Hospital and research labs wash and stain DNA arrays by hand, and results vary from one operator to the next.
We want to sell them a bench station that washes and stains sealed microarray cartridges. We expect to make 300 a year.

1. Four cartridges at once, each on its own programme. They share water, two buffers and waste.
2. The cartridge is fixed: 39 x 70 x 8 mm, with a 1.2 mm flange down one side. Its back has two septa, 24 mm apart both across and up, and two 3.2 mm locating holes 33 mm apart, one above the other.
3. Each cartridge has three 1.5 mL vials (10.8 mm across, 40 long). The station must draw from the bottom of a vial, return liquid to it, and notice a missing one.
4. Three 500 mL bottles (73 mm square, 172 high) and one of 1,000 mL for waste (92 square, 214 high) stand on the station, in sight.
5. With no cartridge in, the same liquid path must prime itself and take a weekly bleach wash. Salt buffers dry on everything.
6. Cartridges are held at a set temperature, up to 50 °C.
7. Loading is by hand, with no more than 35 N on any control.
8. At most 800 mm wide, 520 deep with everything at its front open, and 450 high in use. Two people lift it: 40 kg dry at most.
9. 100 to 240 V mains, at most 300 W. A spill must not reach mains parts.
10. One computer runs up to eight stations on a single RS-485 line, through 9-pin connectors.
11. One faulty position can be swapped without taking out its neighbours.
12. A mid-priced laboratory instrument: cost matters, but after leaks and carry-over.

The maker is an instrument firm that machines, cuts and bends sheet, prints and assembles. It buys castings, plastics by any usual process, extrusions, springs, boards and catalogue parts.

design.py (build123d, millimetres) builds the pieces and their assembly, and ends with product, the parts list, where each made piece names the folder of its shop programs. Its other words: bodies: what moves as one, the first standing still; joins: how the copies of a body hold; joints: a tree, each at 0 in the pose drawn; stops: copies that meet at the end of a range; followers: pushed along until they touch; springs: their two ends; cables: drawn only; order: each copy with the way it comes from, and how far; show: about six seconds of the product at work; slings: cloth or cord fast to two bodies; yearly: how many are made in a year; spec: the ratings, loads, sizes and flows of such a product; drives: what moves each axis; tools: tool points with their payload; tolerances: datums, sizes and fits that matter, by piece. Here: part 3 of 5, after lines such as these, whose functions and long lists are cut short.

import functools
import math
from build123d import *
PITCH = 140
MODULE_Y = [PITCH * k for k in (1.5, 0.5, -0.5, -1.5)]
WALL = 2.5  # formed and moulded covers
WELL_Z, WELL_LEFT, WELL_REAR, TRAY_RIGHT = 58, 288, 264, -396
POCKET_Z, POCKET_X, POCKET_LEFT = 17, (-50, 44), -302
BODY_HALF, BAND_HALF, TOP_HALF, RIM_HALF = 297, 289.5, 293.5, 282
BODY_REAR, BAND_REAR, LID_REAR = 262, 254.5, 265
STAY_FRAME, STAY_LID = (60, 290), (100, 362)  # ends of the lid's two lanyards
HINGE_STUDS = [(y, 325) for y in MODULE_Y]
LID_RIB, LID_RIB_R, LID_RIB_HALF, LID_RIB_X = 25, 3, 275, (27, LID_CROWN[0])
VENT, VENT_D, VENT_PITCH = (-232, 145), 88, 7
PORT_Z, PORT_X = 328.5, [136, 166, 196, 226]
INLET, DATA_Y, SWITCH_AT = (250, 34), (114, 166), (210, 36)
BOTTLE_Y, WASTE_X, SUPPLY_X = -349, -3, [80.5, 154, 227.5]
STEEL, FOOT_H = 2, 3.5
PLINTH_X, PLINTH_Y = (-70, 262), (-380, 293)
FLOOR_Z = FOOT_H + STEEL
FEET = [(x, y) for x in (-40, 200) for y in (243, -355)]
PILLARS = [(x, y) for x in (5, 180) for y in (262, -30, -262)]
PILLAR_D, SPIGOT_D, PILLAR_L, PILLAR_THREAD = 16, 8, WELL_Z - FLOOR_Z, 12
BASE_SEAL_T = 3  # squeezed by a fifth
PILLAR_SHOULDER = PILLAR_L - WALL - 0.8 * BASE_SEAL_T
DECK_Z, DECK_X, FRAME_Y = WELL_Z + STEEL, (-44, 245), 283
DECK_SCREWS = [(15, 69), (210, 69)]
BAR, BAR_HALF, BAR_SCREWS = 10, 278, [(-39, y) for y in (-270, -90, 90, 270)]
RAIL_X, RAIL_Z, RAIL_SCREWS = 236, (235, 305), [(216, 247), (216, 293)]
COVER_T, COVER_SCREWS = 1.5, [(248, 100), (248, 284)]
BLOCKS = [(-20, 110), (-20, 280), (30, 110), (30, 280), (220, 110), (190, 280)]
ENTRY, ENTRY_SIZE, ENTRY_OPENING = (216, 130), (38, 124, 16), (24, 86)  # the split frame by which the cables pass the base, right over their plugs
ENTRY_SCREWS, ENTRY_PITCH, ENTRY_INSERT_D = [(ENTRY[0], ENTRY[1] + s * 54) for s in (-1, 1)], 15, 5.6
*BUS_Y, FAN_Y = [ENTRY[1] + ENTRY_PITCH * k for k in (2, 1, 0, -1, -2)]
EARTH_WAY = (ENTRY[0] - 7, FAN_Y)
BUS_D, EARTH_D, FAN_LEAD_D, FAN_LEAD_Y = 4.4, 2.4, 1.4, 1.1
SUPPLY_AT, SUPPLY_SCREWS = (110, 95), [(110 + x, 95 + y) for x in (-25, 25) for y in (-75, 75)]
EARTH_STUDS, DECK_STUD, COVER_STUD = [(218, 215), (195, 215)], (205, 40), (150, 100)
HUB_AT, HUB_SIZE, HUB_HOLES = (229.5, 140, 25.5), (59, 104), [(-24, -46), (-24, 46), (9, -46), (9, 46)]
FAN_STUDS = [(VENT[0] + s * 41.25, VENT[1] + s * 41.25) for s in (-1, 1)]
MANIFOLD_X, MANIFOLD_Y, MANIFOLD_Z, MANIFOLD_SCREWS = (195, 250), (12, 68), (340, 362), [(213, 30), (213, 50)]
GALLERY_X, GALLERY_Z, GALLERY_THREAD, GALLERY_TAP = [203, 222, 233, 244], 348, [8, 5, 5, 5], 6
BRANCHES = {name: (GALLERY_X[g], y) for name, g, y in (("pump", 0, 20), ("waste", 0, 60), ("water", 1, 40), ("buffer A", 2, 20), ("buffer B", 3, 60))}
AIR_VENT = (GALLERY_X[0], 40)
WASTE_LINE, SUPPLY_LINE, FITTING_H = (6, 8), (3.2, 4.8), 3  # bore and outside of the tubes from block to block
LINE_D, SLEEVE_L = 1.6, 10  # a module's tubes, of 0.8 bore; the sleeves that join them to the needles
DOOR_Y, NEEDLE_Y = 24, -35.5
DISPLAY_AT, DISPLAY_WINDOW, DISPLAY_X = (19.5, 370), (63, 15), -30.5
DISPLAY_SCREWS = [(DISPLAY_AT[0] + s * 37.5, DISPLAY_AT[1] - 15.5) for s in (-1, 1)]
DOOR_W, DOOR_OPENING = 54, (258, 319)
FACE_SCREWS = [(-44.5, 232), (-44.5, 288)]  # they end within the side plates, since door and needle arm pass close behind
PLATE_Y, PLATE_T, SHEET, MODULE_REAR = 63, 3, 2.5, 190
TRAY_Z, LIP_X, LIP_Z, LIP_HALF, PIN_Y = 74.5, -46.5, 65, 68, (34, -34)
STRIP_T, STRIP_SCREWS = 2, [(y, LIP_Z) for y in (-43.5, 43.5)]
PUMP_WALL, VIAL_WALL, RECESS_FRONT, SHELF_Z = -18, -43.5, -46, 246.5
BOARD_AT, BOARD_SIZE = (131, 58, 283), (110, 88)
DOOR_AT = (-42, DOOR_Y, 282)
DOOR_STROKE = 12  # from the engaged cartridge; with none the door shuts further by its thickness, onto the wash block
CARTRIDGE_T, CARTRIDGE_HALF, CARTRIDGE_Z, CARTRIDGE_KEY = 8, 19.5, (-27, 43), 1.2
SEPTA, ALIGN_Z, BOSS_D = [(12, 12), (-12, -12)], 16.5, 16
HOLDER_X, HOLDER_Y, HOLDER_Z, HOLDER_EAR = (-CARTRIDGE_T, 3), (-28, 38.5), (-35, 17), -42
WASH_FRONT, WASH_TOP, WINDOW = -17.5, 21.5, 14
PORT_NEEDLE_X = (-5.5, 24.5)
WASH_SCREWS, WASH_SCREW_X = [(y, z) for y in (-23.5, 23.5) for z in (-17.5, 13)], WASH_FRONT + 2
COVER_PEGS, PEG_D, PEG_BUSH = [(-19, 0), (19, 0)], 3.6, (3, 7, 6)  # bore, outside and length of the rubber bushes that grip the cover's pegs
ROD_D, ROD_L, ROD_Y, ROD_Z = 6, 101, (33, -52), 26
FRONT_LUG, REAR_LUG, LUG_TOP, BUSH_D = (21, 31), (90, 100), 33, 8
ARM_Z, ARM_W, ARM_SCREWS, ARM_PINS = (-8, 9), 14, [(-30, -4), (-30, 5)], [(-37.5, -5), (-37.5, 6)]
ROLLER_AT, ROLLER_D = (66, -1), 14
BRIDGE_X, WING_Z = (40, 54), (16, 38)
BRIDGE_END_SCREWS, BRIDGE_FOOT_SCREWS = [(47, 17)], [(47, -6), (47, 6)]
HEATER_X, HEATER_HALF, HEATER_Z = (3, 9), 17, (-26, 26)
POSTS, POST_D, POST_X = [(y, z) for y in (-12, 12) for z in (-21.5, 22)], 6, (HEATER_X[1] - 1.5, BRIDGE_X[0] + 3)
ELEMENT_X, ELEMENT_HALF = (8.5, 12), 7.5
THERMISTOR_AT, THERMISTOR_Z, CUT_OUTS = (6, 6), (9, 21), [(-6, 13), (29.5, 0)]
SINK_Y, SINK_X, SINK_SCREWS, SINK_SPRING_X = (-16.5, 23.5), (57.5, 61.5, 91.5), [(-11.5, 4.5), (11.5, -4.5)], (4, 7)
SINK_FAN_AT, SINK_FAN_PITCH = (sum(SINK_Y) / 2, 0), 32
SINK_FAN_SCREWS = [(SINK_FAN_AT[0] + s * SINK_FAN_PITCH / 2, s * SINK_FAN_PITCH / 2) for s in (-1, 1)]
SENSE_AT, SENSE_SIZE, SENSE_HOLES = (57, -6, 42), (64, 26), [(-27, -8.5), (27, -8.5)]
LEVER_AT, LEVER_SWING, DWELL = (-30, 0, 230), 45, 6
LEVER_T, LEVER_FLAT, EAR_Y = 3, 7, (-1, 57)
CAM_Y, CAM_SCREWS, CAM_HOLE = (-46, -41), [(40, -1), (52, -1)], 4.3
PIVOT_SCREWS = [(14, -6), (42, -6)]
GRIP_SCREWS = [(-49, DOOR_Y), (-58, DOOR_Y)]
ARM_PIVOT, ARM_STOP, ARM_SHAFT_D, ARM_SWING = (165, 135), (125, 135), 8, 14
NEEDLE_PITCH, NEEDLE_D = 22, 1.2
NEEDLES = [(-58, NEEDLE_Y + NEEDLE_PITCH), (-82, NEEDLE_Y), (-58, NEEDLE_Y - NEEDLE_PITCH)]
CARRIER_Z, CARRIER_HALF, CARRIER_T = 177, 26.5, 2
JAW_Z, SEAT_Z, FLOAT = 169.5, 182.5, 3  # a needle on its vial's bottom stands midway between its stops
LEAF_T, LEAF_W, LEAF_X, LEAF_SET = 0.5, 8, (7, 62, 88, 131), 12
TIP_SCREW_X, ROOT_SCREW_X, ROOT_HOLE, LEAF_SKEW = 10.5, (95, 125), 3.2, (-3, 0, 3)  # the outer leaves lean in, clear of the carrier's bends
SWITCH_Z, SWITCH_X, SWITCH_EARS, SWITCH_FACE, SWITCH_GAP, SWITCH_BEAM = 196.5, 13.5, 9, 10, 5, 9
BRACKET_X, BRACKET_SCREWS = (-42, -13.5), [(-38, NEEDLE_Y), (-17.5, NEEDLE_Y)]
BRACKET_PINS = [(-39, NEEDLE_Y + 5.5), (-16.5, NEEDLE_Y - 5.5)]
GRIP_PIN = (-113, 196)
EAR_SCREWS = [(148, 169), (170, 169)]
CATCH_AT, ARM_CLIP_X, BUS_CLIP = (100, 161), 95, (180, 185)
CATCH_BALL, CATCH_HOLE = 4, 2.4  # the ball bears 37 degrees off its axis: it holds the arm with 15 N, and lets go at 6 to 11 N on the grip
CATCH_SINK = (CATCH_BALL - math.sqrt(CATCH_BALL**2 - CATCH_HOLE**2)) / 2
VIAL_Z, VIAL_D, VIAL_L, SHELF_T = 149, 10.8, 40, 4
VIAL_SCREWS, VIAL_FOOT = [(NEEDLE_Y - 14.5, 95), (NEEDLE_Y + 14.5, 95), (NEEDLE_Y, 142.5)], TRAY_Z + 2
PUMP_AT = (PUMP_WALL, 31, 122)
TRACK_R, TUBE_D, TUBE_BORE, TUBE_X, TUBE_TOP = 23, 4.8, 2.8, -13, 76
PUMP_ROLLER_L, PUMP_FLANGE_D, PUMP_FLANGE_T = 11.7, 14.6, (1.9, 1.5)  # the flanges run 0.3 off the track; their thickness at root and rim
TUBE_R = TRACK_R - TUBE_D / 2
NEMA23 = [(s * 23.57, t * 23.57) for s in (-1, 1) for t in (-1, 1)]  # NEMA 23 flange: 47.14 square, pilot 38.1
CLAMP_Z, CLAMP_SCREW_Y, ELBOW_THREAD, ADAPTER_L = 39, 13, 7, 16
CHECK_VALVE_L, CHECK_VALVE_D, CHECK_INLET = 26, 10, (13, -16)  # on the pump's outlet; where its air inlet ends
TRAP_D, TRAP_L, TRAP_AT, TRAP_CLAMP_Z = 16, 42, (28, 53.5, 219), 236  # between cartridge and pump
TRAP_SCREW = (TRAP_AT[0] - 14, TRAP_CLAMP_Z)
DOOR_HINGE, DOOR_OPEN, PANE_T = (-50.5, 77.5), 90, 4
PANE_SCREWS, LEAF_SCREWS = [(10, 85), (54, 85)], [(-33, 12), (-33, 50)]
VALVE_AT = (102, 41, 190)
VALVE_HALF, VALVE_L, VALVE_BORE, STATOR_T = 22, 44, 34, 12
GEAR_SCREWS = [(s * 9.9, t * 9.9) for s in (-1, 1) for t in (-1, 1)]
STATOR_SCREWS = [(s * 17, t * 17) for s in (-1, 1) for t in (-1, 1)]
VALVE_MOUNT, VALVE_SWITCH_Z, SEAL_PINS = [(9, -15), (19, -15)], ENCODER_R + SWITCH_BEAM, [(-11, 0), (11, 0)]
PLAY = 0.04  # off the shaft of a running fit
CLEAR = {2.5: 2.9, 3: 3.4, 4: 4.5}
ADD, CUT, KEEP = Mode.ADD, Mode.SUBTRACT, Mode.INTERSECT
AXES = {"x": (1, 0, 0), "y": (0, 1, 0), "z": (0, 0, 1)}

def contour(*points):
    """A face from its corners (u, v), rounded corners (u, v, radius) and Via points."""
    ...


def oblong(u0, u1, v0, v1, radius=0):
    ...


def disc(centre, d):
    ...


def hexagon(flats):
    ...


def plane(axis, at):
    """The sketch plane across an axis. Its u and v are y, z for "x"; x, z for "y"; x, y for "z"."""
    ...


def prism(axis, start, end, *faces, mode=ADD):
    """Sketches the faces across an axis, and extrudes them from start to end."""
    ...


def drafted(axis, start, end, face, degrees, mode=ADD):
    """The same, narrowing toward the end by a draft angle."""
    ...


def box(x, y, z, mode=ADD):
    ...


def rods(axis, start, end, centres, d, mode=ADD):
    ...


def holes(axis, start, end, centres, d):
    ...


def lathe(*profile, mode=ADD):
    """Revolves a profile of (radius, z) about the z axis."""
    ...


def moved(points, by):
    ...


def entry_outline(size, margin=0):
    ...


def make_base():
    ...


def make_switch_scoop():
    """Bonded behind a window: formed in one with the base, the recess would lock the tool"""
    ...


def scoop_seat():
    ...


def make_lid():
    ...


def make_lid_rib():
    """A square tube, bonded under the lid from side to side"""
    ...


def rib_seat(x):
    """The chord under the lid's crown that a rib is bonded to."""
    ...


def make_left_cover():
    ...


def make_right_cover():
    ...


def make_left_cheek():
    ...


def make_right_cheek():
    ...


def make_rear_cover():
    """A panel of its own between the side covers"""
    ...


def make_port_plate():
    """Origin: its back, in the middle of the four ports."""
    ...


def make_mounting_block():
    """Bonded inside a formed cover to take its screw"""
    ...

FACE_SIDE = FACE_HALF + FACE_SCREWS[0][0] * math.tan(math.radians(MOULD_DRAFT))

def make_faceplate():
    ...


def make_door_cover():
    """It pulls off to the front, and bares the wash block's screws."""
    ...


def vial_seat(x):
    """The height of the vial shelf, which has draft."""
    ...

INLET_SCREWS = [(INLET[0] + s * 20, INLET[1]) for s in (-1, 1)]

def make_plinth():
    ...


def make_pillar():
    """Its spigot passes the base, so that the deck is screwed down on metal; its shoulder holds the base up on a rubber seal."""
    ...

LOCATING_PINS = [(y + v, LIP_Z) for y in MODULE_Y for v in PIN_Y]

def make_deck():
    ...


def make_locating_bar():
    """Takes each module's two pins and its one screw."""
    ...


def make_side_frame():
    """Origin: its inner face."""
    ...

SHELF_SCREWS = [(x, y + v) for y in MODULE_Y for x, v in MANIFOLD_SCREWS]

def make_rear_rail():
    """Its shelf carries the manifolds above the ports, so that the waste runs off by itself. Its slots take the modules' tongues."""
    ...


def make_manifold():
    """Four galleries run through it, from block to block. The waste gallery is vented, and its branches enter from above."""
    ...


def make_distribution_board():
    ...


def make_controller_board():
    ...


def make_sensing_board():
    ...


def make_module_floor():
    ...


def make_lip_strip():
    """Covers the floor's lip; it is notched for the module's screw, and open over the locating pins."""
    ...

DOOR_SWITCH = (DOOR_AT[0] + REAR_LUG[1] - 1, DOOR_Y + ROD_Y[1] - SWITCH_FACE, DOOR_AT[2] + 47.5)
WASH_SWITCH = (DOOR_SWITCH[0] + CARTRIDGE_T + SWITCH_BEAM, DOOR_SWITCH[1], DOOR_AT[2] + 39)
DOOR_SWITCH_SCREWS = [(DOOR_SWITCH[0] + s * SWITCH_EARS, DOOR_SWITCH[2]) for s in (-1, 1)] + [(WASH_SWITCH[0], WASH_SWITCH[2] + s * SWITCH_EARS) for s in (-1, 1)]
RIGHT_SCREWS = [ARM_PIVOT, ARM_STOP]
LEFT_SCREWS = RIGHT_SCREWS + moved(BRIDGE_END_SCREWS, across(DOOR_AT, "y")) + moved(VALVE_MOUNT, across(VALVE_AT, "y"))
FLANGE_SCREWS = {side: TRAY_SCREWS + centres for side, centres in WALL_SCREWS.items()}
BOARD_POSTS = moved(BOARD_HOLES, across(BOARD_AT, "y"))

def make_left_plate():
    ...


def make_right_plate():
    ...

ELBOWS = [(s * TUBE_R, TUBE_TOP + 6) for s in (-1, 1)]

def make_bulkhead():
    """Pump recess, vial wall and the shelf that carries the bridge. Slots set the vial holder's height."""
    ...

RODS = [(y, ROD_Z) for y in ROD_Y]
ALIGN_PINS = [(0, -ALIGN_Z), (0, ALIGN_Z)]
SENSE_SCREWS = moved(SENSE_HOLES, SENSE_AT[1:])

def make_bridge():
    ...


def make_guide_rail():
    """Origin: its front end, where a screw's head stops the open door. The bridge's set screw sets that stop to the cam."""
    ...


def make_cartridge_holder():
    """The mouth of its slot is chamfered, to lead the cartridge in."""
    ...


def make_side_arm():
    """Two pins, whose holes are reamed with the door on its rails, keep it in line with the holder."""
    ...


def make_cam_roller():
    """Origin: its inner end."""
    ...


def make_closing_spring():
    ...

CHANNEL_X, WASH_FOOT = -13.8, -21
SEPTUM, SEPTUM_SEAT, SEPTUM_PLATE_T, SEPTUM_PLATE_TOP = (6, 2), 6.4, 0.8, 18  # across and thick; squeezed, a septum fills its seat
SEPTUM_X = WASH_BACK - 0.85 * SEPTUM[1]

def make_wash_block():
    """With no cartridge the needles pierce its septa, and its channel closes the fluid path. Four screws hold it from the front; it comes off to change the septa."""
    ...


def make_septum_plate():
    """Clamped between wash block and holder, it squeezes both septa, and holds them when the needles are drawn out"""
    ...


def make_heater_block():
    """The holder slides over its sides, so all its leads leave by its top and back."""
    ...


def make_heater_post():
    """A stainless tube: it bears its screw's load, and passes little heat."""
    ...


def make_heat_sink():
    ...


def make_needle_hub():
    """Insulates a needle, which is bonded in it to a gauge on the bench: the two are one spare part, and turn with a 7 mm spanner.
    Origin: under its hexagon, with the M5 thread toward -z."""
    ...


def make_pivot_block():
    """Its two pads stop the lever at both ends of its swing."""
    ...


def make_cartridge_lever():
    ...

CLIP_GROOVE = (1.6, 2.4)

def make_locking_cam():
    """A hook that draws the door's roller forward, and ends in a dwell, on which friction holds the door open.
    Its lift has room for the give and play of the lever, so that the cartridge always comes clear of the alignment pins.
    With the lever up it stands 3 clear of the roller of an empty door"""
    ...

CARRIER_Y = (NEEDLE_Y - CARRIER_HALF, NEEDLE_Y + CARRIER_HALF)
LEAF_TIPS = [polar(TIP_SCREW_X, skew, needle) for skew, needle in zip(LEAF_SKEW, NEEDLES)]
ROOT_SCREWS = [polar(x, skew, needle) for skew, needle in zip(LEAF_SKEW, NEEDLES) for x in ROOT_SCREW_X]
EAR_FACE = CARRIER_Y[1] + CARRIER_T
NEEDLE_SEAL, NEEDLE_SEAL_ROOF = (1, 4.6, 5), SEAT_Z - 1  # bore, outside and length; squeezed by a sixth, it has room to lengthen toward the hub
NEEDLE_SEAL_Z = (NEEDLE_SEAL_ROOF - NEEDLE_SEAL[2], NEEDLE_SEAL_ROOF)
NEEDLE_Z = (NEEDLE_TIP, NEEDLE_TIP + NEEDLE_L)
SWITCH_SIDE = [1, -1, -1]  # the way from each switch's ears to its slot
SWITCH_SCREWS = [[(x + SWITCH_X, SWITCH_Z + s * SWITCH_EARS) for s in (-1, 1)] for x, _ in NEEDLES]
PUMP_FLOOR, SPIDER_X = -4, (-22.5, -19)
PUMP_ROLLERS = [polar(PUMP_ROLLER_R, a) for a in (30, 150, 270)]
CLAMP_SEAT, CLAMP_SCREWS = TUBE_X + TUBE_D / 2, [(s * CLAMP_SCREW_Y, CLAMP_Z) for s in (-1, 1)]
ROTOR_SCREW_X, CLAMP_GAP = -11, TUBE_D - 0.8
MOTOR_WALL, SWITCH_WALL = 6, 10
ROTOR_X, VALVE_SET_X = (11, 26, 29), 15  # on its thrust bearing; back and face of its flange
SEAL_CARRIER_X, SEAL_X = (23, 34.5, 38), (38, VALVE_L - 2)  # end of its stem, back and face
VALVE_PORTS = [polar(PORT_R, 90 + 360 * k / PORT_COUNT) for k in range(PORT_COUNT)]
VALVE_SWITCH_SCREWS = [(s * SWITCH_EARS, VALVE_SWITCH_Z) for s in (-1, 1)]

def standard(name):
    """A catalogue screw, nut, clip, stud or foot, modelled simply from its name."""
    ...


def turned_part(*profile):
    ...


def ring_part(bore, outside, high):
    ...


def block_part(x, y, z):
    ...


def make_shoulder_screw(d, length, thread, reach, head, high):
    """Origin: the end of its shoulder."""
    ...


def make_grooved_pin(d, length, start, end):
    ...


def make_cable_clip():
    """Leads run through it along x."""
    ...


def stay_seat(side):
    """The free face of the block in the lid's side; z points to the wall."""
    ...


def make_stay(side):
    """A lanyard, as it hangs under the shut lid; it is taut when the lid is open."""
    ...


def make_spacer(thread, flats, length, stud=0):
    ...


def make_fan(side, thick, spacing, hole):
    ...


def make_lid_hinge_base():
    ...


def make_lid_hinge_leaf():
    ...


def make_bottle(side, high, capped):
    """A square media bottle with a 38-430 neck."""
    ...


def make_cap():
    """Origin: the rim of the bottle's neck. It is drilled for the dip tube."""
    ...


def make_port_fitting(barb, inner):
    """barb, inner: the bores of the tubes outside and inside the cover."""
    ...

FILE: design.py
def make_cable_entry():
    top, fan = WELL_Z + ENTRY_SIZE[2], [(ENTRY[0], FAN_Y + s * FAN_LEAD_Y) for s in (-1, 1)]
    with BuildPart() as entry:
        prism("z", WELL_Z, top, oblong(*entry_outline(ENTRY_SIZE)))
        prism("z", top - 1, top, oblong(*entry_outline(ENTRY_OPENING)), mode=CUT)
        holes("z", WELL_Z, top, ENTRY_SCREWS, CLEAR[4])
        holes("z", WELL_Z, top, [(ENTRY[0], y) for y in BUS_Y], BUS_D)
        holes("z", WELL_Z, top, [EARTH_WAY], EARTH_D)
        holes("z", WELL_Z, top, fan, FAN_LEAD_D)
    return entry.part


HOSES = [  # bore, outside, corners from the port to the bottle, and corners (x, z) over and inside the bottle
    (8, 11, [(PORT_X[0], -332, PORT_Z), (66, -341, 300)], [(4, 248), (-13, 190), (-16, 160)]),
    (4, 6, [(PORT_X[1], -328, PORT_Z), (122, -353, 339)], [(SUPPLY_X[0], 290), (SUPPLY_X[0], 200), (76, 150), (108, 70)]),
    (4, 6, [(PORT_X[2], -334, PORT_Z)], [(SUPPLY_X[1], 272), (SUPPLY_X[1], 195), (179, 135), (162, 92), (136, 68)]),
    (4, 6, [(PORT_X[3], -330, PORT_Z), (238, -347, 302)], [(SUPPLY_X[2], 252), (SUPPLY_X[2], 175), (257, 105), (250, 68)]),
]


def make_hose(k):
    """The tube from port k to its bottle, in the station's coordinates."""
    bore, outside, bow, tail = HOSES[k]
    corners = [Vector(p) for p in [(PORT_X[k], -BAND_HALF - 8, PORT_Z), *bow, *[(x, BOTTLE_Y, z) for x, z in tail]]]
    with BuildPart() as hose:
        with BuildLine() as path:
            start = corners[0]
            for a, p, b in zip(corners, corners[1:], corners[2:]):
                reach = 0.48 * min((p - a).length, (b - p).length)
                line = Line(start, p - (p - a).normalized() * reach)
                start = p + (b - p).normalized() * reach
                TangentArc(line @ 1, start, tangent=line % 1)
            Line(start, corners[-1])
        with BuildSketch(Plane(origin=corners[0], z_dir=(0, -1, 0))):
            Circle(outside / 2)
            Circle(bore / 2, mode=CUT)
        sweep(path=path.line)
    return hose.part


def barb_tip(bore):
    return round(FITTING_H + 1.6 * bore)


def make_gallery_fitting(thread, barb=0):
    """A barb for a tube of that bore; with none, a plug."""
    r, tip = barb / 2, barb_tip(barb)
    with BuildPart() as fitting:
        prism("z", 0, FITTING_H, hexagon(thread + 2))
        rods("z", 0, -4.5, [(0, 0)], thread)
        if barb:
            lathe((0, 0), (r, 0), (r, tip - 2.5), (r + 0.3, tip - 2.5), (r - 0.2, tip), (0, tip))
            holes("z", -4.5, tip, [(0, 0)], barb - 1)
    return fitting.part


LINK_L = PITCH - (MANIFOLD_Y[1] - MANIFOLD_Y[0]) - 2 * FITTING_H


def make_tube_nut(head=8):
    return turned_part((0.8, -8), (2.4, -8), (2.4, -6), (3, -6), (3, 1), (head / 2, 1), (head / 2, 9), (0.8, 9))


def make_elbow_fitting():
    """Origin: on the front of the pump wall."""
    with BuildPart() as elbow:
        rods("x", 0, TUBE_X - 3, [(0, 0)], 7)
        rods("x", 0, ELBOW_THREAD, [(0, 0)], 5)
        rods("z", 0, -13, [(TUBE_X, 0)], 1.15 * TUBE_BORE)
        holes("x", ELBOW_THREAD, TUBE_X, [(0, 0)], 1.6)
        holes("z", 0.3, -13, [(TUBE_X, 0)], 1.8)
    return elbow.part


def make_elbow_adapter():
    """Holds an elbow in the pump wall, and has an M6 flat-bottom port for 1.6 mm tube."""
    with BuildPart() as adapter:
        prism("z", 0, ADAPTER_L, hexagon(9))
        holes("z", 0, 6, [(0, 0)], 5)
        flat_port("z", ADAPTER_L, -1)
        holes("z", 0, ADAPTER_L, [(0, 0)], 1)
    return adapter.part


def flat_port(axis, face, way, centre=(0, 0)):
    """Cuts an M6 flat-bottom port for 1.6 mm tube."""
    holes(axis, face, face + 6.5 * way, [centre], 6)
    holes(axis, face, face + 8 * way, [centre], 5)


def make_check_valve():
    """A tee with two valves: liquid leaves the pump by its far end, and air enters by its side."""
    z, x = CHECK_INLET
    with BuildPart() as tee:
        lathe((0, -8), (2.4, -8), (2.4, -6), (3, -6), (3, 1), (CHECK_VALVE_D / 2, 1), (CHECK_VALVE_D / 2, CHECK_VALVE_L), (0, CHECK_VALVE_L))
        rods("x", 0, x, [(0, z)], CHECK_VALVE_D - 1)
        flat_port("z", CHECK_VALVE_L, -1)
        flat_port("x", x, 1, (0, z))
        holes("z", -8, CHECK_VALVE_L, [(0, 0)], 1)
        holes("x", 0, x, [(0, z)], 1)
    return tee.part


def make_liquid_trap():
    """Liquid drips in at its top and is drawn off at its bottom. What the pump sends back stays in it, and drives only air out at the top."""
    r = TRAP_D / 2
    with BuildPart() as trap:
        lathe((0, 0), (r - 1, 0), (r, 1), (r, TRAP_L - 1), (r - 1, TRAP_L), (0, TRAP_L))
        lathe((0, 9), (r - 1, 11), (r - 1, TRAP_L - 9), (1.2, TRAP_L - 9), (1.2, TRAP_L - 12), (0, TRAP_L - 12), mode=CUT)
        flat_port("z", 0, 1)
        flat_port("z", TRAP_L, -1)
        holes("z", 0, TRAP_L, [(0, 0)], 1)
    return trap.part


def make_trap_clamp():
    """Origin: on the trap's axis."""
    wall, ear, r = PLATE_Y - TRAP_AT[1], TRAP_SCREW[0] - TRAP_AT[0], TRAP_D / 2
    with BuildPart() as clamp:
        rods("z", -5, 5, [(0, 0)], 2 * wall - 0.2)
        box((ear - 4.5, 0), (wall - 2, wall), (-5, 5))
        holes("z", -5, 5, [(0, 0)], 2 * r)
        holes("y", wall - 2, wall, [(ear, 0)], CLEAR[3])
    return clamp.part


def make_needle_sleeve():
    """As it sits, stretched over a needle and over the tube that meets it. Origin: the needle's end."""
    half, grip = SLEEVE_L / 2, NEEDLE_D / 2 - 0.05
    return turned_part((grip, -half), (1.55, -half), (1.55, half), (LINE_D / 2, half), (LINE_D / 2, 0), (grip, 0))


def make_needle_seal():
    """The holder's bore squeezes it onto a vial needle, and onto the tube that meets it. Origin: the needle's end."""
    grip, r, (foot, top) = NEEDLE_SEAL[0] / 2, NEEDLE_SEAL[1] / 2, [z - NEEDLE_Z[1] for z in NEEDLE_SEAL_Z]
    return turned_part((grip, foot), (r, foot), (r, top), (LINE_D / 2, top), (LINE_D / 2, 0), (grip, 0))


def make_cartridge_needle():
    """Origin: its closed tip."""
    r, length = NEEDLE_D / 2, PORT_NEEDLE_X[1] - PORT_NEEDLE_X[0]
    with BuildPart() as needle:
        lathe((0, 0), (r, 1.4), (r, length), (r - 0.2, length), (r - 0.2, 1.6), (0, 1.6))
        holes("x", 0, 1, [(0, 2)], 0.6)
    return needle.part


def make_disc_springs(bore, outside, count, high):
    """A stack in series, at its fitted height."""
    r, step = outside / 2, high / count
    with BuildPart() as stack:
        add(ring_part(bore, outside, high))
        for k in range(2, count, 2):
            lathe((r, (k - 0.3) * step), (r, (k + 0.3) * step), (bore / 2 + 0.6, k * step), mode=CUT)
    return stack.part


def make_pump_tube():
    with BuildPart() as tube:
        with BuildLine(plane("x", TUBE_X)) as path:
            Line((-TUBE_R, TUBE_TOP), (-TUBE_R, 0))
            ThreePointArc((-TUBE_R, 0), (0, -TUBE_R), (TUBE_R, 0))
            Line((TUBE_R, 0), (TUBE_R, TUBE_TOP))
        with BuildSketch(Plane(origin=(TUBE_X, -TUBE_R, TUBE_TOP))):
            Circle(TUBE_D / 2)
            Circle(TUBE_BORE / 2, mode=CUT)
        sweep(path=path.line)
    return tube.part


def make_cartridge():
    h, (low, top) = CARTRIDGE_HALF, CARTRIDGE_Z
    with BuildPart() as cartridge:
        prism("x", -CARTRIDGE_T, 0, contour((-h, low, 3.2), (h, low, 3.2), (h, top - 10), (h - 9, top), (9 - h, top), (-h, top - 10)))
        box((-CARTRIDGE_T, 3 - CARTRIDGE_T), (-h - CARTRIDGE_KEY, -h), (low + 4, top - 10))
        holes("x", 0, -3, [(0, 0)], BOSS_D + 1)
        holes("x", 0, -CARTRIDGE_T, ALIGN_PINS, 3.2)
        holes("x", 0, -6, SEPTA, NEEDLE_D + 0.1)
        box((-CARTRIDGE_T, 1 - CARTRIDGE_T), (-7, 7), (-7, 7), CUT)
    return cartridge.part


def make_vial():
    """Origin: under its rim."""
    r, tip = VIAL_D / 2, 3 - VIAL_L
    return turned_part((0, tip), (1.9, tip), (r, -18), (r, 0), (r + 1.2, 0), (r + 1.2, 3), (r - 0.9, 3), (r - 0.9, -18), (1.3, tip + 1.4), (0, tip + 1.4))


def make_display():
    """Origin: the middle of its glass."""
    with BuildPart() as display:
        box((0, 7), (-35.5, 35.5), (-12, 12))
        box((7, 8.6), (-40, 40), (-18, 18))
        holes("x", 7, 8.6, [(y, z) for y in (-37.5, 37.5) for z in (-15.5, 15.5)], 3)
        box((8.6, 14), (-5, 35), (12, 17))
    return display.part


def make_power_supply():
    with BuildPart() as supply:
        box((-57.5, 57.5), (-107.5, 107.5), (0, 30))
        box((-50, 50), (92, 108), (18, 31), CUT)
        holes("z", 0, 4, moved(SUPPLY_SCREWS, (-SUPPLY_AT[0], -SUPPLY_AT[1])), 4)
        drafted("z", 30, 28, disc((0, -55), 58), 10, CUT)
    return supply.part


def make_inlet():
    """IEC 60320 C14 with a fuse drawer. Origin: under its flange."""
    with BuildPart() as inlet:
        prism("z", 0, 3, oblong(-24, 24, -15.5, 15.5, 6))
        prism("z", 0, -24, oblong(-13.7, 13.7, -13.7, 13.7, 1.5))
        prism("z", 3, -14, contour((-12, -4), (12, -4), (12, 7), (7.5, 12), (-7.5, 12), (-12, 7)), mode=CUT)
        for x, y in ((-7, 2), (7, 2), (0, 6)):
            box((x - 1, x + 1), (y - 2, y + 2), (-14, -1))
        box((-11, 11), (-13, -6), (3, 4))
        holes("z", 0, 3, [(-20, 0), (20, 0)], CLEAR[3])
    return inlet.part


def make_rocker_switch():
    with BuildPart() as switch:
        prism("z", 0, 2, oblong(-10.5, 10.5, -7.5, 7.5, 1))
        prism("z", 0, -11, oblong(-9.5, 9.5, -6.35, 6.35, 1.2))
        box((-3.9, 3.9), (-2.4, 2.4), (-17, -11))
        prism("z", -11, -27, oblong(-9.5, 9.5, -6.35, 6.35, 1.2) - oblong(-8.5, 8.5, -5.3, 5.3, 0.5))  # shroud of the terminals
        prism("y", -5, 5, contour((-8.3, 2), (8.3, 2), (8.3, 5), (0, 3), (-8.3, 2.2)))
        for s in (-1, 1):
            prism("y", -3, 3, contour((s * 9.4, -STEEL - 0.1), (s * 10.2, -STEEL - 0.1), (s * 9.4, -8)))
    return switch.part


# ======================================================================== Where each copy stands
WAYS = {sign + name: tuple(v * s for v in way) for name, way in AXES.items() for sign, s in (("+", 1), ("-", -1))}
HOME = [Location()]


def at(point, z="+z", x=None):
    """A place whose z axis points the given way."""
    return Location(Plane(origin=point, z_dir=WAYS[z], x_dir=WAYS[x or ("+y" if z[1] == "x" else "+x")]))


def on(way, level, centres, origin=(0, 0, 0), x=None):
    """Places on a face at that level, with their z axes (a screw's head) pointing the given way."""
    k = "xyz".index(way[1])
    return [Pos(origin) * at((*c[:k], level, *c[k:]), way, x) for c in centres]


def shifted(origin, places):
    return [Pos(origin) * p for p in places]


DOOR, LEVER, PUMP, VALVE = ([Pos(p)] for p in (DOOR_AT, LEVER_AT, PUMP_AT, VALVE_AT))
OUTSIDE = PLATE_Y + PLATE_T
INSIDE = PLATE_Y - SHEET
STAY_SEATS = [stay_seat(1), stay_seat(-1)]
PORTS = [(x, PORT_Z) for x in PORT_X]
ROLLER_SEAT = ROD_Y[1] - ARM_W / 2
WASTE_H, SUPPLY_H = 214, 172
LINE_PORTS = dict(zip(("water", "vial 1", "vial 2", "vial 3", "buffer A", "air", "waste", "buffer B", "cartridge"), VALVE_PORTS + [(0, 0)]))
AIR_PORT = LINE_PORTS.pop("air")
LEAVES = [Pos(needle) * Rot(0, 0, skew) for skew, needle in zip(LEAF_SKEW, NEEDLES)]
CHECK_VALVE_AT = (PUMP_WALL + SHEET + ADAPTER_L, *moved(ELBOWS, PUMP_AT[1:])[0])


def gallery_ends(galleries, end, modules):
    """Places at the right (0) or left (1) end of those galleries, behind those modules."""
    return [place for y in modules for place in on(("-y", "+y")[end], y + MANIFOLD_Y[end], [(x, GALLERY_Z) for x in galleries])]


STATION = {
    "Plinth": HOME, "Base": HOME, "Deck": HOME, "Rear rail": HOME, "Rear cover": HOME, "Lid": HOME,
    "Left cover": HOME, "Right cover": HOME, "Left cheek": HOME, "Right cheek": HOME, "Lid hinge base": HOME, "Lid hinge leaf": HOME,
    "Locating bar": HOME, "Left stay": HOME, "Right stay": HOME,
    "Bar screw": on("-z", WELL_Z, BAR_SCREWS),
    "Side frame": [Pos(0, FRAME_Y, 0), Pos(0, -FRAME_Y - STEEL, 0)],
    "Foot": on("+z", FOOT_H, FEET),
    "Lid rib": [rib_seat(x) for x in LID_RIB_X],
    "Pillar": on("+z", FLOOR_Z, PILLARS),
    "Base seal": on("+z", FLOOR_Z + PILLAR_SHOULDER, PILLARS),
    "Plinth screw": on("-z", FOOT_H, PILLARS),
    "Deck screw": on("+z", DECK_Z, PILLARS),
    "Power supply": on("+z", FLOOR_Z, [SUPPLY_AT]),
    "Supply screw": on("-z", FOOT_H, SUPPLY_SCREWS),
    "Earth stud": on("+z", FOOT_H, EARTH_STUDS) + on("+z", WELL_Z, [DECK_STUD]) + on("-x", BODY_REAR, [COVER_STUD]),
    "Earth nut": on("+z", FLOOR_Z, EARTH_STUDS) + on("+z", DECK_Z, [DECK_STUD]) + on("-x", BODY_REAR - COVER_T, [COVER_STUD]),

    "Distribution standoff": on("+z", FOOT_H, moved(HUB_HOLES, HUB_AT)),
    "Distribution board": [Pos(HUB_AT)],
    "Distribution screw": on("+z", HUB_AT[2] + 1.6, moved(HUB_HOLES, HUB_AT)),
    "Mains inlet": on("+x", PLINTH_X[1], [INLET]),
    "Inlet screw": on("+x", PLINTH_X[1] + 3, INLET_SCREWS),
    "Inlet nut": on("-x", PLINTH_X[1] - STEEL, INLET_SCREWS),
    "Mains switch": on("+y", PLINTH_Y[1], [SWITCH_AT]),
    "Switch scoop": [scoop_seat()],
    "Cable entry": HOME,
    "Entry insert": on("+z", WELL_Z - WALL, ENTRY_SCREWS),
    "Entry screw": on("+z", WELL_Z + ENTRY_SIZE[2], ENTRY_SCREWS),
    "Locating pin": on("-x", DECK_X[0] + 6, LOCATING_PINS),
    "Frame screw": on("+y", FRAME_Y + STEEL, DECK_SCREWS + RAIL_SCREWS) + on("-y", -FRAME_Y - STEEL, DECK_SCREWS + RAIL_SCREWS),
    "Frame nut": on("-y", FRAME_Y - STEEL, DECK_SCREWS + RAIL_SCREWS) + on("+y", STEEL - FRAME_Y, DECK_SCREWS + RAIL_SCREWS),
    "Stay screw": on("-y", FRAME_Y - 1, [STAY_FRAME]) + on("+y", 1 - FRAME_Y, [STAY_FRAME]),
    "Stay nut": on("+y", FRAME_Y + STEEL, [STAY_FRAME]) + on("-y", -FRAME_Y - STEEL, [STAY_FRAME]),
    "Rear cover nut": on("-y", FRAME_Y - COVER_T, COVER_SCREWS) + on("+y", COVER_T - FRAME_Y, COVER_SCREWS),
    "Rear cover screw": on("+y", FRAME_Y + STEEL, COVER_SCREWS) + on("-y", -FRAME_Y - STEEL, COVER_SCREWS),
    "Mounting block": on("+y", FRAME_Y + STEEL, BLOCKS) + on("-y", -FRAME_Y - STEEL, BLOCKS) + STAY_SEATS,
    "Cover screw": on("-y", FRAME_Y, BLOCKS) + on("+y", -FRAME_Y, BLOCKS) + [seat * at((0, 0, -1), "-z") for seat in STAY_SEATS],
    "Fan stud": on("-x", BODY_REAR, FAN_STUDS),
    "Exhaust fan": on("-x", BODY_REAR - COVER_T, [VENT]),
    "Fan nut": on("-x", BODY_REAR - COVER_T - 25, FAN_STUDS),
    "Hinge stud": on("-x", BAND_REAR + 1.2, HINGE_STUDS),
    "Hinge nut": on("-x", BAND_REAR - COVER_T, HINGE_STUDS),
    "Manifold": [Pos(0, y, 0) for y in MODULE_Y],
    "Manifold screw": on("+z", MANIFOLD_Z[1], SHELF_SCREWS),
    "Manifold lock nut": on("-z", MANIFOLD_Z[0] - STEEL, SHELF_SCREWS),
    "Barb fitting": gallery_ends(GALLERY_X[1:], 0, MODULE_Y) + gallery_ends(GALLERY_X[1:], 1, MODULE_Y[1:]),
    "Waste barb": gallery_ends(GALLERY_X[:1], 0, MODULE_Y) + gallery_ends(GALLERY_X[:1], 1, MODULE_Y[1:]),
    "Gallery plug": gallery_ends(GALLERY_X[1:], 1, MODULE_Y[:1]),
    "Waste plug": gallery_ends(GALLERY_X[:1], 1, MODULE_Y[:1]),
    "Supply link tube": shifted((0, FITTING_H, 0), gallery_ends(GALLERY_X[1:], 1, MODULE_Y[1:])),
    "Waste link tube": shifted((0, FITTING_H, 0), gallery_ends(GALLERY_X[:1], 1, MODULE_Y[1:])),
    "Port plate": on("-y", -BAND_HALF, [(sum(PORT_X) / len(PORT_X), PORT_Z)]),
    "Waste port": on("-y", -BAND_HALF - 1, PORTS[:1]),
    "Supply port": on("-y", -BAND_HALF - 1, PORTS[1:]),
    "Port nut": on("+y", WALL - BAND_HALF, PORTS),
    "Waste bottle": on("+z", POCKET_Z, [(WASTE_X, BOTTLE_Y)]),
    "Supply bottle": on("+z", WELL_Z, [(x, BOTTLE_Y) for x in SUPPLY_X]),
    "Waste tube": HOME, "Water tube": HOME, "Buffer A tube": HOME, "Buffer B tube": HOME,
    "Bottle cap": on("+z", WELL_Z + SUPPLY_H, [(x, BOTTLE_Y) for x in SUPPLY_X]),
}

MODULE = {
    # frame
    "Module floor": HOME, "Left plate": HOME, "Right plate": HOME, "Bulkhead": HOME, "Faceplate": HOME, "Lip strip": HOME,
    "Strip screw": on("-x", LIP_X - STRIP_T, STRIP_SCREWS),
    "Plate screw": on("+y", OUTSIDE, LEFT_SCREWS) + on("-y", -OUTSIDE, RIGHT_SCREWS),
    "Faceplate screw": on("+y", FACE_SIDE, FACE_SCREWS) + on("-y", -FACE_SIDE, FACE_SCREWS),
    "Flange screw": on("+y", OUTSIDE, FLANGE_SCREWS[1]) + on("-y", -OUTSIDE, FLANGE_SCREWS[-1]),
    "Flange nut": on("-y", INSIDE, FLANGE_SCREWS[1]) + on("+y", -INSIDE, FLANGE_SCREWS[-1]),
    "Cable clip": on("+z", CARRIER_Z, [(ARM_CLIP_X, NEEDLE_Y)]) + on("-y", PLATE_Y, [BUS_CLIP], x="+z"),
    "Module screw": on("-x", LIP_X, [(0, LIP_Z)]),
    "Display": [Pos(DISPLAY_X, *DISPLAY_AT)],
    "Display screw": on("+x", DISPLAY_X + 8.6, DISPLAY_SCREWS),
    "Controller standoff": on("-y", OUTSIDE, BOARD_POSTS),
    "Controller board": [at(BOARD_AT, "-y")],
    "Controller screw": on("-y", BOARD_AT[1] - 1.6, BOARD_POSTS),
    # bridge and heater
    "Bridge": DOOR, "Heater block": DOOR, "Heat sink": DOOR,
    "Bridge screw": on("-z", SHELF_Z - SHEET, moved(BRIDGE_FOOT_SCREWS, DOOR_AT)),
    "Guide rail": on("+x", FRONT_LUG[0] - DOOR_STROKE, RODS, DOOR_AT),
    "Rail screw": on("-x", FRONT_LUG[0] - DOOR_STROKE, RODS, DOOR_AT),
    "Rail set screw": on("+z", ROD_Z + ROD_D / 2 + 6, [(sum(BRIDGE_X) / 2, y) for y in ROD_Y], DOOR_AT),
    "Closing spring": on("+x", BRIDGE_X[1], RODS[1:], DOOR_AT),
    "Heater post": on("+x", POST_X[0], POSTS, DOOR_AT),
    "Post screw": on("+x", BRIDGE_X[1] - 1, POSTS, DOOR_AT),
    "Alignment pin": on("-x", HEATER_X[1], ALIGN_PINS, DOOR_AT),
    "Cartridge needle": on("+x", PORT_NEEDLE_X[0], SEPTA, DOOR_AT),
    "Needle sleeve": on("+x", PORT_NEEDLE_X[1], SEPTA, DOOR_AT),
    "Needle hub": on("+x", HEATER_X[1], SEPTA, DOOR_AT) + on("-z", JAW_Z, NEEDLES),
    "Thermoelectric element": on("+x", ELEMENT_X[0], [(0, 0)], DOOR_AT),
    "Thermistor": on("+z", THERMISTOR_Z[0], [THERMISTOR_AT], DOOR_AT),
    "Thermal cut-out": on("+x", HEATER_X[1], CUT_OUTS[:1], DOOR_AT) + on("+z", ELEMENT_HALF, CUT_OUTS[1:], DOOR_AT, "+y"),
    "Sink spring": on("+x", SINK_SPRING_X[0], SINK_SCREWS, DOOR_AT),
    "Sink screw": on("-x", ELEMENT_X[1], SINK_SCREWS, DOOR_AT),
    "Sink fan": on("+x", SINK_X[2], [SINK_FAN_AT], DOOR_AT),
    "Sink fan screw": on("+x", SINK_X[2] + 10, SINK_FAN_SCREWS, DOOR_AT),
    "Sensing board": shifted(DOOR_AT, [at(SENSE_AT, "+x")]),
    "Sensing screw": on("+x", SENSE_AT[0] + 1.6, SENSE_SCREWS, DOOR_AT),
    # door
    "Cartridge holder": DOOR, "Side arm": DOOR, "Wash block": DOOR, "Door cover": DOOR, "Cartridge": DOOR,
    "Rail bushing": on("+x", FRONT_LUG[0], RODS, DOOR_AT) + on("+x", REAR_LUG[0], RODS[1:], DOOR_AT),
    "Side arm screw": on("+x", HOLDER_X[1] + 10, ARM_SCREWS, DOOR_AT),
    "Wash block screw": on("-x", WASH_SCREW_X, WASH_SCREWS, DOOR_AT),
    "Peg bush": on("+x", WASH_FRONT, COVER_PEGS, DOOR_AT),
    "Side arm pin": on("+x", HOLDER_X[1] - 6, ARM_PINS, DOOR_AT),
    "Septum": on("+x", SEPTUM_X, SEPTA, DOOR_AT),
    "Septum plate": DOOR,
    "Channel plug": on("-z", WASH_FOOT, [(CHANNEL_X, SEPTA[0][0])], DOOR_AT) + on("-y", -DOOR_W / 2, [(CHANNEL_X, SEPTA[1][1])], DOOR_AT),
    "Cam roller": on("-y", ROLLER_SEAT - 0.1, [ROLLER_AT], DOOR_AT),
    "Cam roller screw": on("-y", ROLLER_SEAT, [ROLLER_AT], DOOR_AT),
    "Door switch spacer": on("+y", -PLATE_Y, DOOR_SWITCH_SCREWS),
    # cartridge lever
    "Pivot block": LEVER, "Cartridge lever": LEVER, "Locking cam": LEVER,
    "Pivot block screw": on("+x", PUMP_WALL + SHEET - LEVER_AT[0], PIVOT_SCREWS, LEVER_AT),
    "Lever pin": on("+y", EAR_Y[0] - CLIP_GROOVE[1] - 0.1, [(0, 0)], LEVER_AT),
    "Lever wave washer": on("+y", EAR_Y[1] - LEVER_T - 0.65, [(0, 0)], LEVER_AT),
    "Lever clip": on("+y", EAR_Y[1] + 0.15, [(0, 0)], LEVER_AT, "+z") + on("-y", EAR_Y[0] - 0.15, [(0, 0)], LEVER_AT, "+z"),
    "Cam spacer": on("+y", CAM_Y[1], CAM_SCREWS, LEVER_AT),
    "Cam screw": on("+y", EAR_Y[0] + LEVER_T, CAM_SCREWS, LEVER_AT),
    "Cartridge grip": [Pos(LEVER_AT) * Pos(0, DOOR_Y, 0)],
    "Grip insert": on("-z", LEVER_FLAT + LEVER_T, GRIP_SCREWS, LEVER_AT),
    "Grip screw": on("-z", LEVER_FLAT, GRIP_SCREWS, LEVER_AT),
    # needle arm
    "Needle carrier": HOME, "Needle lever": HOME, "Carrier ear": HOME,
    "Ear screw": on("+y", EAR_FACE, EAR_SCREWS),
    "Arm nut": on("-y", CARRIER_Y[1] - CARRIER_T, EAR_SCREWS) + on("-z", CARRIER_Z - CARRIER_T, BRACKET_SCREWS + ROOT_SCREWS),
    "Arm shaft": on("-y", PLATE_Y, [ARM_PIVOT, ARM_STOP]),
    "Arm collar": on("+y", EAR_FACE + 1.05, [ARM_PIVOT]),
    "Collar screw": on("+x", ARM_PIVOT[0] + (ARM_SHAFT_D - PLAY) / 2 + 4, [(EAR_FACE + 1.05 + 4, ARM_PIVOT[1])]),
    "Arm bushing": on("+y", EAR_FACE, [ARM_PIVOT]) + on("-y", CARRIER_Y[0], [ARM_PIVOT]),
    "Ball catch": on("+y", -PLATE_Y, [CATCH_AT]),
    "Catch ball": on("+y", CARRIER_Y[0] + CATCH_SINK - CATCH_BALL / 2, [CATCH_AT]),
    "Leaf spring": LEAVES, "Needle holder": LEAVES,
    "Vial needle": on("+z", NEEDLE_Z[0], NEEDLES),
    "Needle seal": on("+z", NEEDLE_Z[1], NEEDLES),
    "Leaf tip screw": on("+z", SEAT_Z + LEAF_T, LEAF_TIPS),
    "Leaf root screw": on("+z", CARRIER_Z + LEAF_T, ROOT_SCREWS),
    "Needle lever screw": on("+z", CARRIER_Z + CARRIER_T, BRACKET_SCREWS),
    "Needle lever pin": on("+z", CARRIER_Z + CARRIER_T - 7.8, BRACKET_PINS),
    "Needle grip": [Pos(GRIP_PIN[0], NEEDLE_Y, GRIP_PIN[1])],
    "Grip pin": on("+y", NEEDLE_Y - 4, [GRIP_PIN]),
    "Vial holder": [Pos(0, NEEDLE_Y, 0)],
    "Vial holder screw": on("+x", VIAL_WALL + SHEET, VIAL_SCREWS),
    "Vial": [Pos(x, y, vial_seat(x + 3)) for x, y in NEEDLES],
    # three switches for the vials, two for the door, one for the valve
    "Optical switch": [at((x + SWITCH_X, y - s * SWITCH_FACE, SWITCH_Z), "+y" if s > 0 else "-y") for (x, y), s in zip(NEEDLES, SWITCH_SIDE)]
    + [at(DOOR_SWITCH, "+y", "+z"), at(WASH_SWITCH, "+y")] + on("+x", SWITCH_WALL, [(0, VALVE_SWITCH_Z)], VALVE_AT, "+z"),
    "Vial switch screw": [p for (_, y), s, pair in zip(NEEDLES, SWITCH_SIDE, SWITCH_SCREWS) for p in on("+y" if s > 0 else "-y", y - s * (SWITCH_FACE - 3), pair)],
    "Switch screw": on("+y", DOOR_SWITCH[1] + 3, DOOR_SWITCH_SCREWS) + on("+x", SWITCH_WALL + 3, VALVE_SWITCH_SCREWS, VALVE_AT),
    # pump
    "Pump head": PUMP, "Pump rotor": PUMP, "Pump tube": PUMP,
    "Pump motor": [Pos(PUMP_AT) * Pos(SHEET, 0, 0)],
    "Pump motor shaft": [Pos(PUMP_AT) * Pos(SHEET, 0, 0)],
    "Pump screw": on("-x", PUMP_FLOOR, NEMA23, PUMP_AT),
    "Pump set screw": on("+z", 2.7 + 4, [(ROTOR_SCREW_X, 0)], PUMP_AT),
    "Pump roller": on("+x", TUBE_X - PUMP_ROLLER_L / 2, PUMP_ROLLERS, PUMP_AT),
    "Pump roller screw": on("+x", SPIDER_X[1], PUMP_ROLLERS, PUMP_AT),
    "Tube clamp": [Pos(PUMP_AT) * at((CLAMP_SEAT, y, z), "-x", "+y" if y > 0 else "-y") for y, z in CLAMP_SCREWS],
    "Clamp screw": on("-x", CLAMP_SEAT - 7, CLAMP_SCREWS, PUMP_AT),
    "Elbow fitting": [Pos(PUMP_AT) * Pos(0, y, z) for y, z in ELBOWS],
    "Elbow adapter": on("+x", SHEET, ELBOWS, PUMP_AT, "+z"),
    "Check valve": [at(CHECK_VALVE_AT, "+x", "+z")],
    "Liquid trap": [Pos(TRAP_AT)],
    "Trap clamp": [Pos(*TRAP_AT[:2], TRAP_CLAMP_Z)],
    "Trap screw": on("-y", PLATE_Y - 2, [TRAP_SCREW]),
    "Pump door": HOME, "Door pull": HOME, "Door hinge base": HOME, "Door hinge leaf": HOME,
    "Pump door screw": on("-x", DOOR_HINGE[0] - 1.5, PANE_SCREWS),
    "Pump door nut": on("+x", RECESS_FRONT, PANE_SCREWS),
    "Door hinge screw": on("-z", TRAY_Z - SHEET, LEAF_SCREWS),
    # selector valve
    "Valve housing": VALVE, "Rotor seal": VALVE, "Valve stator": VALVE, "Valve motor": VALVE, "Valve motor shaft": VALVE,
    "Valve rotor": on("+x", 0, [(0, 0)], VALVE_AT),
    "Seal carrier": on("+x", 0, [(0, 0)], VALVE_AT),
    "Gearhead screw": on("+x", MOTOR_WALL, GEAR_SCREWS, VALVE_AT),
    "Valve set screw": on("+z", 3.5 + 4, [(VALVE_SET_X, 0)], VALVE_AT),
    "Seal pin": on("-x", SEAL_X[0] + 2.4, SEAL_PINS, VALVE_AT),
    "Thrust bearing": on("+x", MOTOR_WALL, [(0, 0)], VALVE_AT),
    "Thrust bearing ring": on("-x", ROTOR_X[0], [(0, 0)], VALVE_AT),
    "Seal spring": on("+x", ROTOR_X[2], [(0, 0)], VALVE_AT),
    "Stator screw": on("+x", VALVE_L + STATOR_T, STATOR_SCREWS, VALVE_AT),
    "Tube nut": on("+x", VALVE_L + STATOR_T, LINE_PORTS.values(), VALVE_AT) + on("+x", CHECK_VALVE_L, [(0, 0)], CHECK_VALVE_AT) + on("+x", SHEET + ADAPTER_L, ELBOWS[1:], PUMP_AT)
    + on("-z", 0, [(0, 0)], TRAP_AT) + on("+z", TRAP_L, [(0, 0)], TRAP_AT),
    "Manifold nut": on("+z", MANIFOLD_Z[1], BRANCHES.values()),
    "Air filter": on("+x", VALVE_L + STATOR_T, [AIR_PORT], VALVE_AT) + on("+z", MANIFOLD_Z[1], [AIR_VENT]) + on("-z", CHECK_INLET[1], [(CHECK_INLET[0], 0)], CHECK_VALVE_AT),
}

CATALOGUE = {
    # station
    "Foot": "FOOT 38x3.5", "Plinth screw": "ISO7380 M4x10", "Deck screw": "ISO7380 M4x12", "Supply screw": "ISO7380 M4x5", "Earth stud": "STUD M4x12", "Earth nut": "ISO10511 M4",
    "Distribution standoff": "STANDOFF M3x22", "Distribution screw": "ISO7380 M3x6", "Inlet screw": "ISO7380 M3x8", "Inlet nut": "CLINCH M3", "Bar screw": "ISO7380 M4x8", "Entry screw": "ISO7380 M4x20",
    "Frame screw": "ISO7380 M4x6", "Frame nut": "CLINCH M4", "Stay screw": "ISO7380 M4x6", "Stay nut": "CLINCH M4", "Rear cover screw": "ISO7380 M3x6", "Rear cover nut": "CLINCH M3",
    "Cover screw": "TAPPING 3.5x9.5", "Fan stud": "STUD M4x32", "Fan nut": "ISO10511 M4", "Hinge stud": "STUD M3x8", "Hinge nut": "ISO10511 M3",
    "Manifold screw": "ISO7380 M4x30", "Manifold lock nut": "ISO10511 M4", "Port nut": "ISO4035 M10x0.75",
    # module frame
    "Plate screw": "ISO7380 M4x8", "Flange screw": "ISO7380 M3x8", "Flange nut": "CLINCH M3", "Faceplate screw": "ISO10642 M3x5", "Module screw": "ISO7045 M4x10", "Strip screw": "ISO7045 M3x4",
    "Display screw": "TAPPING 2.9x9.5", "Controller standoff": "STANDOFF M3x8", "Controller screw": "ISO7380 M3x6",
    # door and lever
    "Bridge screw": "ISO7380 M4x8", "Rail screw": "ISO7380 M4x6", "Rail set screw": "ISO4026 M4x6", "Post screw": "ISO4762 M3x50",
    "Sink fan screw": "ISO7380 M3x16", "Sensing screw": "ISO7380 M3x6", "Side arm screw": "ISO7380 M3x16", "Wash block screw": "ISO7380 M3x16", "Channel plug": "ISO4026 M4x6",
    "Pivot block screw": "ISO7380 M3x10", "Lever clip": "DIN6799 5", "Cam screw": "ISO7380 M4x10", "Grip insert": "INSERT M3x4", "Grip screw": "ISO7380 M3x6",
    # needle arm
    "Leaf tip screw": "ISO7380 M2.5x6", "Leaf root screw": "ISO7380 M3x8", "Ear screw": "ISO7380 M3x8", "Needle lever screw": "ISO7380 M3x8", "Arm nut": "ISO10511 M3",
    "Collar screw": "ISO4026 M4x4", "Vial holder screw": "TAPPING 2.9x9.5", "Vial switch screw": "ISO7380 M3x5", "Switch screw": "ISO7380 M3x8",
    # pump and valve
    "Pump screw": "ISO7380 M4x12", "Pump set screw": "ISO4026 M3x4", "Clamp screw": "ISO7380 M3x16", "Trap screw": "ISO7380 M3x5", "Pump door screw": "ISO7380 M3x10",
    "Pump door nut": "ISO4032 M3", "Door hinge screw": "ISO7380 M3x6", "Gearhead screw": "ISO7380 M3x10", "Valve set screw": "ISO4026 M4x4", "Stator screw": "ISO4762 M3x18",
}


def copies(name, piece=None):
    """Every copy of a piece in its place; a module's pieces stand in all four modules."""
    places = STATION.get(name) or [Pos(0, y, 0) * place for y in MODULE_Y for place in MODULE[name]]
    return [place * (piece or standard(CATALOGUE[name])) for place in places]


if __name__ == "__main__":
    assembly = Compound(children=[
        *copies("Plinth", make_plinth()),  # Plinth
        *copies("Base", make_base()),  # Base
        *copies("Deck", make_deck()),  # Deck
        *copies("Rear rail", make_rear_rail()),  # Rear rail
        *copies("Manifold", make_manifold()),  # Manifold
        *copies("Rear cover", make_rear_cover()),  # Rear cover
        *copies("Lid", make_lid()),  # Lid
        *copies("Lid rib", make_lid_rib()),  # Lid rib
        *copies("Left cover", make_left_cover()),  # Left cover
        *copies("Right cover", make_right_cover()),  # Right cover
        *copies("Left cheek", make_left_cheek()),  # Left cheek
        *copies("Right cheek", make_right_cheek()),  # Right cheek
        *copies("Lid hinge base", make_lid_hinge_base()),  # Lid hinge base
        *copies("Lid hinge leaf", make_lid_hinge_leaf()),  # Lid hinge leaf
        *copies("Locating bar", make_locating_bar()),  # Locating bar
        *copies("Left stay", make_stay(1)),  # Left stay
        *copies("Right stay", make_stay(-1)),  # Right stay
        *copies("Bar screw"),  # Bar screw
        *copies("Side frame", make_side_frame()),  # Side frame
        *copies("Foot"),  # Foot
        *copies("Pillar", make_pillar()),  # Pillar
        *copies("Base seal", ring_part(SPIGOT_D, PILLAR_D, BASE_SEAL_T)),  # Base seal
        *copies("Plinth screw"),  # Plinth screw
        *copies("Deck screw"),  # Deck screw
        *copies("Power supply", make_power_supply()),  # Power supply
        *copies("Supply screw"),  # Supply screw
        *copies("Earth stud"),  # Earth stud
        *copies("Earth nut"),  # Earth nut
        *copies("Distribution standoff"),  # Distribution standoff
        *copies("Distribution board", make_distribution_board()),  # Distribution board
        *copies("Distribution screw"),  # Distribution screw
        *copies("Mains inlet", make_inlet()),  # Mains inlet
        *copies("Inlet screw"),  # Inlet screw
        *copies("Inlet nut"),  # Inlet nut
        *copies("Mains switch", make_rocker_switch()),  # Mains switch
        *copies("Switch scoop", make_switch_scoop()),  # Switch scoop
        *copies("Cable entry", make_cable_entry()),  # Cable entry
        *copies("Entry insert", turned_part((2, -1.5), (4, -1.5), (4, 0), (ENTRY_INSERT_D / 2, 0), (ENTRY_INSERT_D / 2, WALL - 0.1), (2, WALL - 0.1))),  # Entry insert
        *copies("Entry screw"),  # Entry screw
        *copies("Locating pin", make_grooved_pin(3, 10, 1, 5)),  # Locating pin
        *copies("Frame screw"),  # Frame screw
        *copies("Frame nut"),  # Frame nut
        *copies("Stay screw"),  # Stay screw
        *copies("Stay nut"),  # Stay nut
        *copies("Rear cover nut"),  # Rear cover nut
        *copies("Rear cover screw"),  # Rear cover screw
        *copies("Mounting block", make_mounting_block()),  # Mounting block
        *copies("Cover screw"),  # Cover screw
        *copies("Fan stud"),  # Fan stud
        *copies("Exhaust fan", make_fan(92, 25, 82.5, 4.4)),  # Exhaust fan
        *copies("Fan nut"),  # Fan nut
        *copies("Hinge stud"),  # Hinge stud
        *copies("Hinge nut"),  # Hinge nut
        *copies("Manifold screw"),  # Manifold screw
        *copies("Manifold lock nut"),  # Manifold lock nut
        *copies("Barb fitting", make_gallery_fitting(GALLERY_THREAD[1], SUPPLY_LINE[0])),  # Barb fitting
        *copies("Waste barb", make_gallery_fitting(GALLERY_THREAD[0], WASTE_LINE[0])),  # Waste barb
        *copies("Gallery plug", make_gallery_fitting(GALLERY_THREAD[1])),  # Gallery plug
        *copies("Waste plug", make_gallery_fitting(GALLERY_THREAD[0])),  # Waste plug
        *copies("Supply link tube", ring_part(*SUPPLY_LINE, LINK_L)),  # Supply link tube
        *copies("Waste link tube", ring_part(*WASTE_LINE, LINK_L)),  # Waste link tube
        *copies("Manifold nut", make_tube_nut()),  # Manifold nut
        *copies("Port plate", make_port_plate()),  # Port plate
        *copies("Waste port", make_port_fitting(8, WASTE_LINE[0])),  # Waste port
        *copies("Supply port", make_port_fitting(4, SUPPLY_LINE[0])),  # Supply port
        *copies("Port nut"),  # Port nut
        *copies("Waste bottle", make_bottle(92, WASTE_H, False)),  # Waste bottle
        *copies("Supply bottle", make_bottle(73, SUPPLY_H, True)),  # Supply bottle
        *copies("Waste tube", make_hose(0)),  # Waste tube
        *copies("Water tube", make_hose(1)),  # Water tube
        *copies("Buffer A tube", make_hose(2)),  # Buffer A tube
        *copies("Buffer B tube", make_hose(3)),  # Buffer B tube
        *copies("Bottle cap", make_cap()),  # Bottle cap
        *copies("Module floor", make_module_floor()),  # Module floor
        *copies("Lip strip", make_lip_strip()),  # Lip strip
        *copies("Strip screw"),  # Strip screw
        *copies("Left plate", make_left_plate()),  # Left plate
        *copies("Right plate", make_right_plate()),  # Right plate
        *copies("Bulkhead", make_bulkhead()),  # Bulkhead
        *copies("Faceplate", make_faceplate()),  # Faceplate
        *copies("Plate screw"),  # Plate screw
        *copies("Faceplate screw"),  # Faceplate screw
        *copies("Flange screw"),  # Flange screw
        *copies("Flange nut"),  # Flange nut
        *copies("Cable clip", make_cable_clip()),  # Cable clip
        *copies("Module screw"),  # Module screw
        *copies("Display", make_display()),  # Display
        *copies("Display screw"),  # Display screw
        *copies("Controller standoff"),  # Controller standoff
        *copies("Controller board", make_controller_board()),  # Controller board
        *copies("Controller screw"),  # Controller screw
        *copies("Bridge", make_bridge()),  # Bridge
        *copies("Heater block", make_heater_block()),  # Heater block
        *copies("Heat sink", make_heat_sink()),  # Heat sink
        *copies("Bridge screw"),  # Bridge screw
        *copies("Guide rail", make_guide_rail()),  # Guide rail
        *copies("Rail screw"),  # Rail screw
        *copies("Rail set screw"),  # Rail set screw
        *copies("Closing spring", make_closing_spring()),  # Closing spring
        *copies("Heater post", make_heater_post()),  # Heater post
        *copies("Post screw"),  # Post screw
        *copies("Alignment pin", make_grooved_pin(3, 16, 1, 8)),  # Alignment pin
        *copies("Cartridge needle", make_cartridge_needle()),  # Cartridge needle
        *copies("Needle sleeve", make_needle_sleeve()),  # Needle sleeve
        *copies("Needle hub", make_needle_hub()),  # Needle hub
        *copies("Thermoelectric element", block_part((-ELEMENT_HALF, ELEMENT_HALF), (-ELEMENT_HALF, ELEMENT_HALF), (0, ELEMENT_X[1] - ELEMENT_X[0]))),  # Thermoelectric element
        *copies("Thermistor", turned_part((0, 0), (1.25, 0), (1.25, THERMISTOR_Z[1] - THERMISTOR_Z[0]), (0, THERMISTOR_Z[1] - THERMISTOR_Z[0]))),  # Thermistor
        *copies("Thermal cut-out", block_part((-7.5, 7.5), (-3.5, 3.5), (0, 3.4))),  # Thermal cut-out
        *copies("Sink spring", make_disc_springs(4.2, 8, 7, SINK_SPRING_X[1] - SINK_SPRING_X[0])),  # Sink spring
        *copies("Sink screw", make_shoulder_screw(4, ELEMENT_X[1] - SINK_SPRING_X[0], 3, 4.5, 7, 2.5)),  # Sink screw
        *copies("Sink fan", make_fan(40, 10, SINK_FAN_PITCH, 3.4)),  # Sink fan
        *copies("Sink fan screw"),  # Sink fan screw
        *copies("Sensing board", make_sensing_board()),  # Sensing board
        *copies("Sensing screw"),  # Sensing screw
        *copies("Cartridge holder", make_cartridge_holder()),  # Cartridge holder
        *copies("Side arm", make_side_arm()),  # Side arm
        *copies("Wash block", make_wash_block()),  # Wash block
        *copies("Door cover", make_door_cover()),  # Door cover
        *copies("Cartridge", make_cartridge()),  # Cartridge
        *copies("Rail bushing", turned_part((3.01, 0), (4, 0), (4, 10), (3.01, 10))),  # Rail bushing
        *copies("Side arm screw"),  # Side arm screw
        *copies("Side arm pin", make_grooved_pin(3, 10, 1, 5)),  # Side arm pin
        *copies("Wash block screw"),  # Wash block screw
        *copies("Peg bush", ring_part(*PEG_BUSH)),  # Peg bush
        *copies("Septum", ring_part(NEEDLE_D - 0.2, *SEPTUM)),  # Septum
        *copies("Septum plate", make_septum_plate()),  # Septum plate
        *copies("Channel plug"),  # Channel plug
        *copies("Cam roller", make_cam_roller()),  # Cam roller
        *copies("Cam roller screw", make_shoulder_screw(6, 12, 5, 9.5, 10, 4.5)),  # Cam roller screw
        *copies("Door switch spacer", make_spacer(3, 5.5, DOOR_SWITCH[1] + PLATE_Y, 5)),  # Door switch spacer
        *copies("Pivot block", make_pivot_block()),  # Pivot block
        *copies("Cartridge lever", make_cartridge_lever()),  # Cartridge lever
        *copies("Locking cam", make_locking_cam()),  # Locking cam
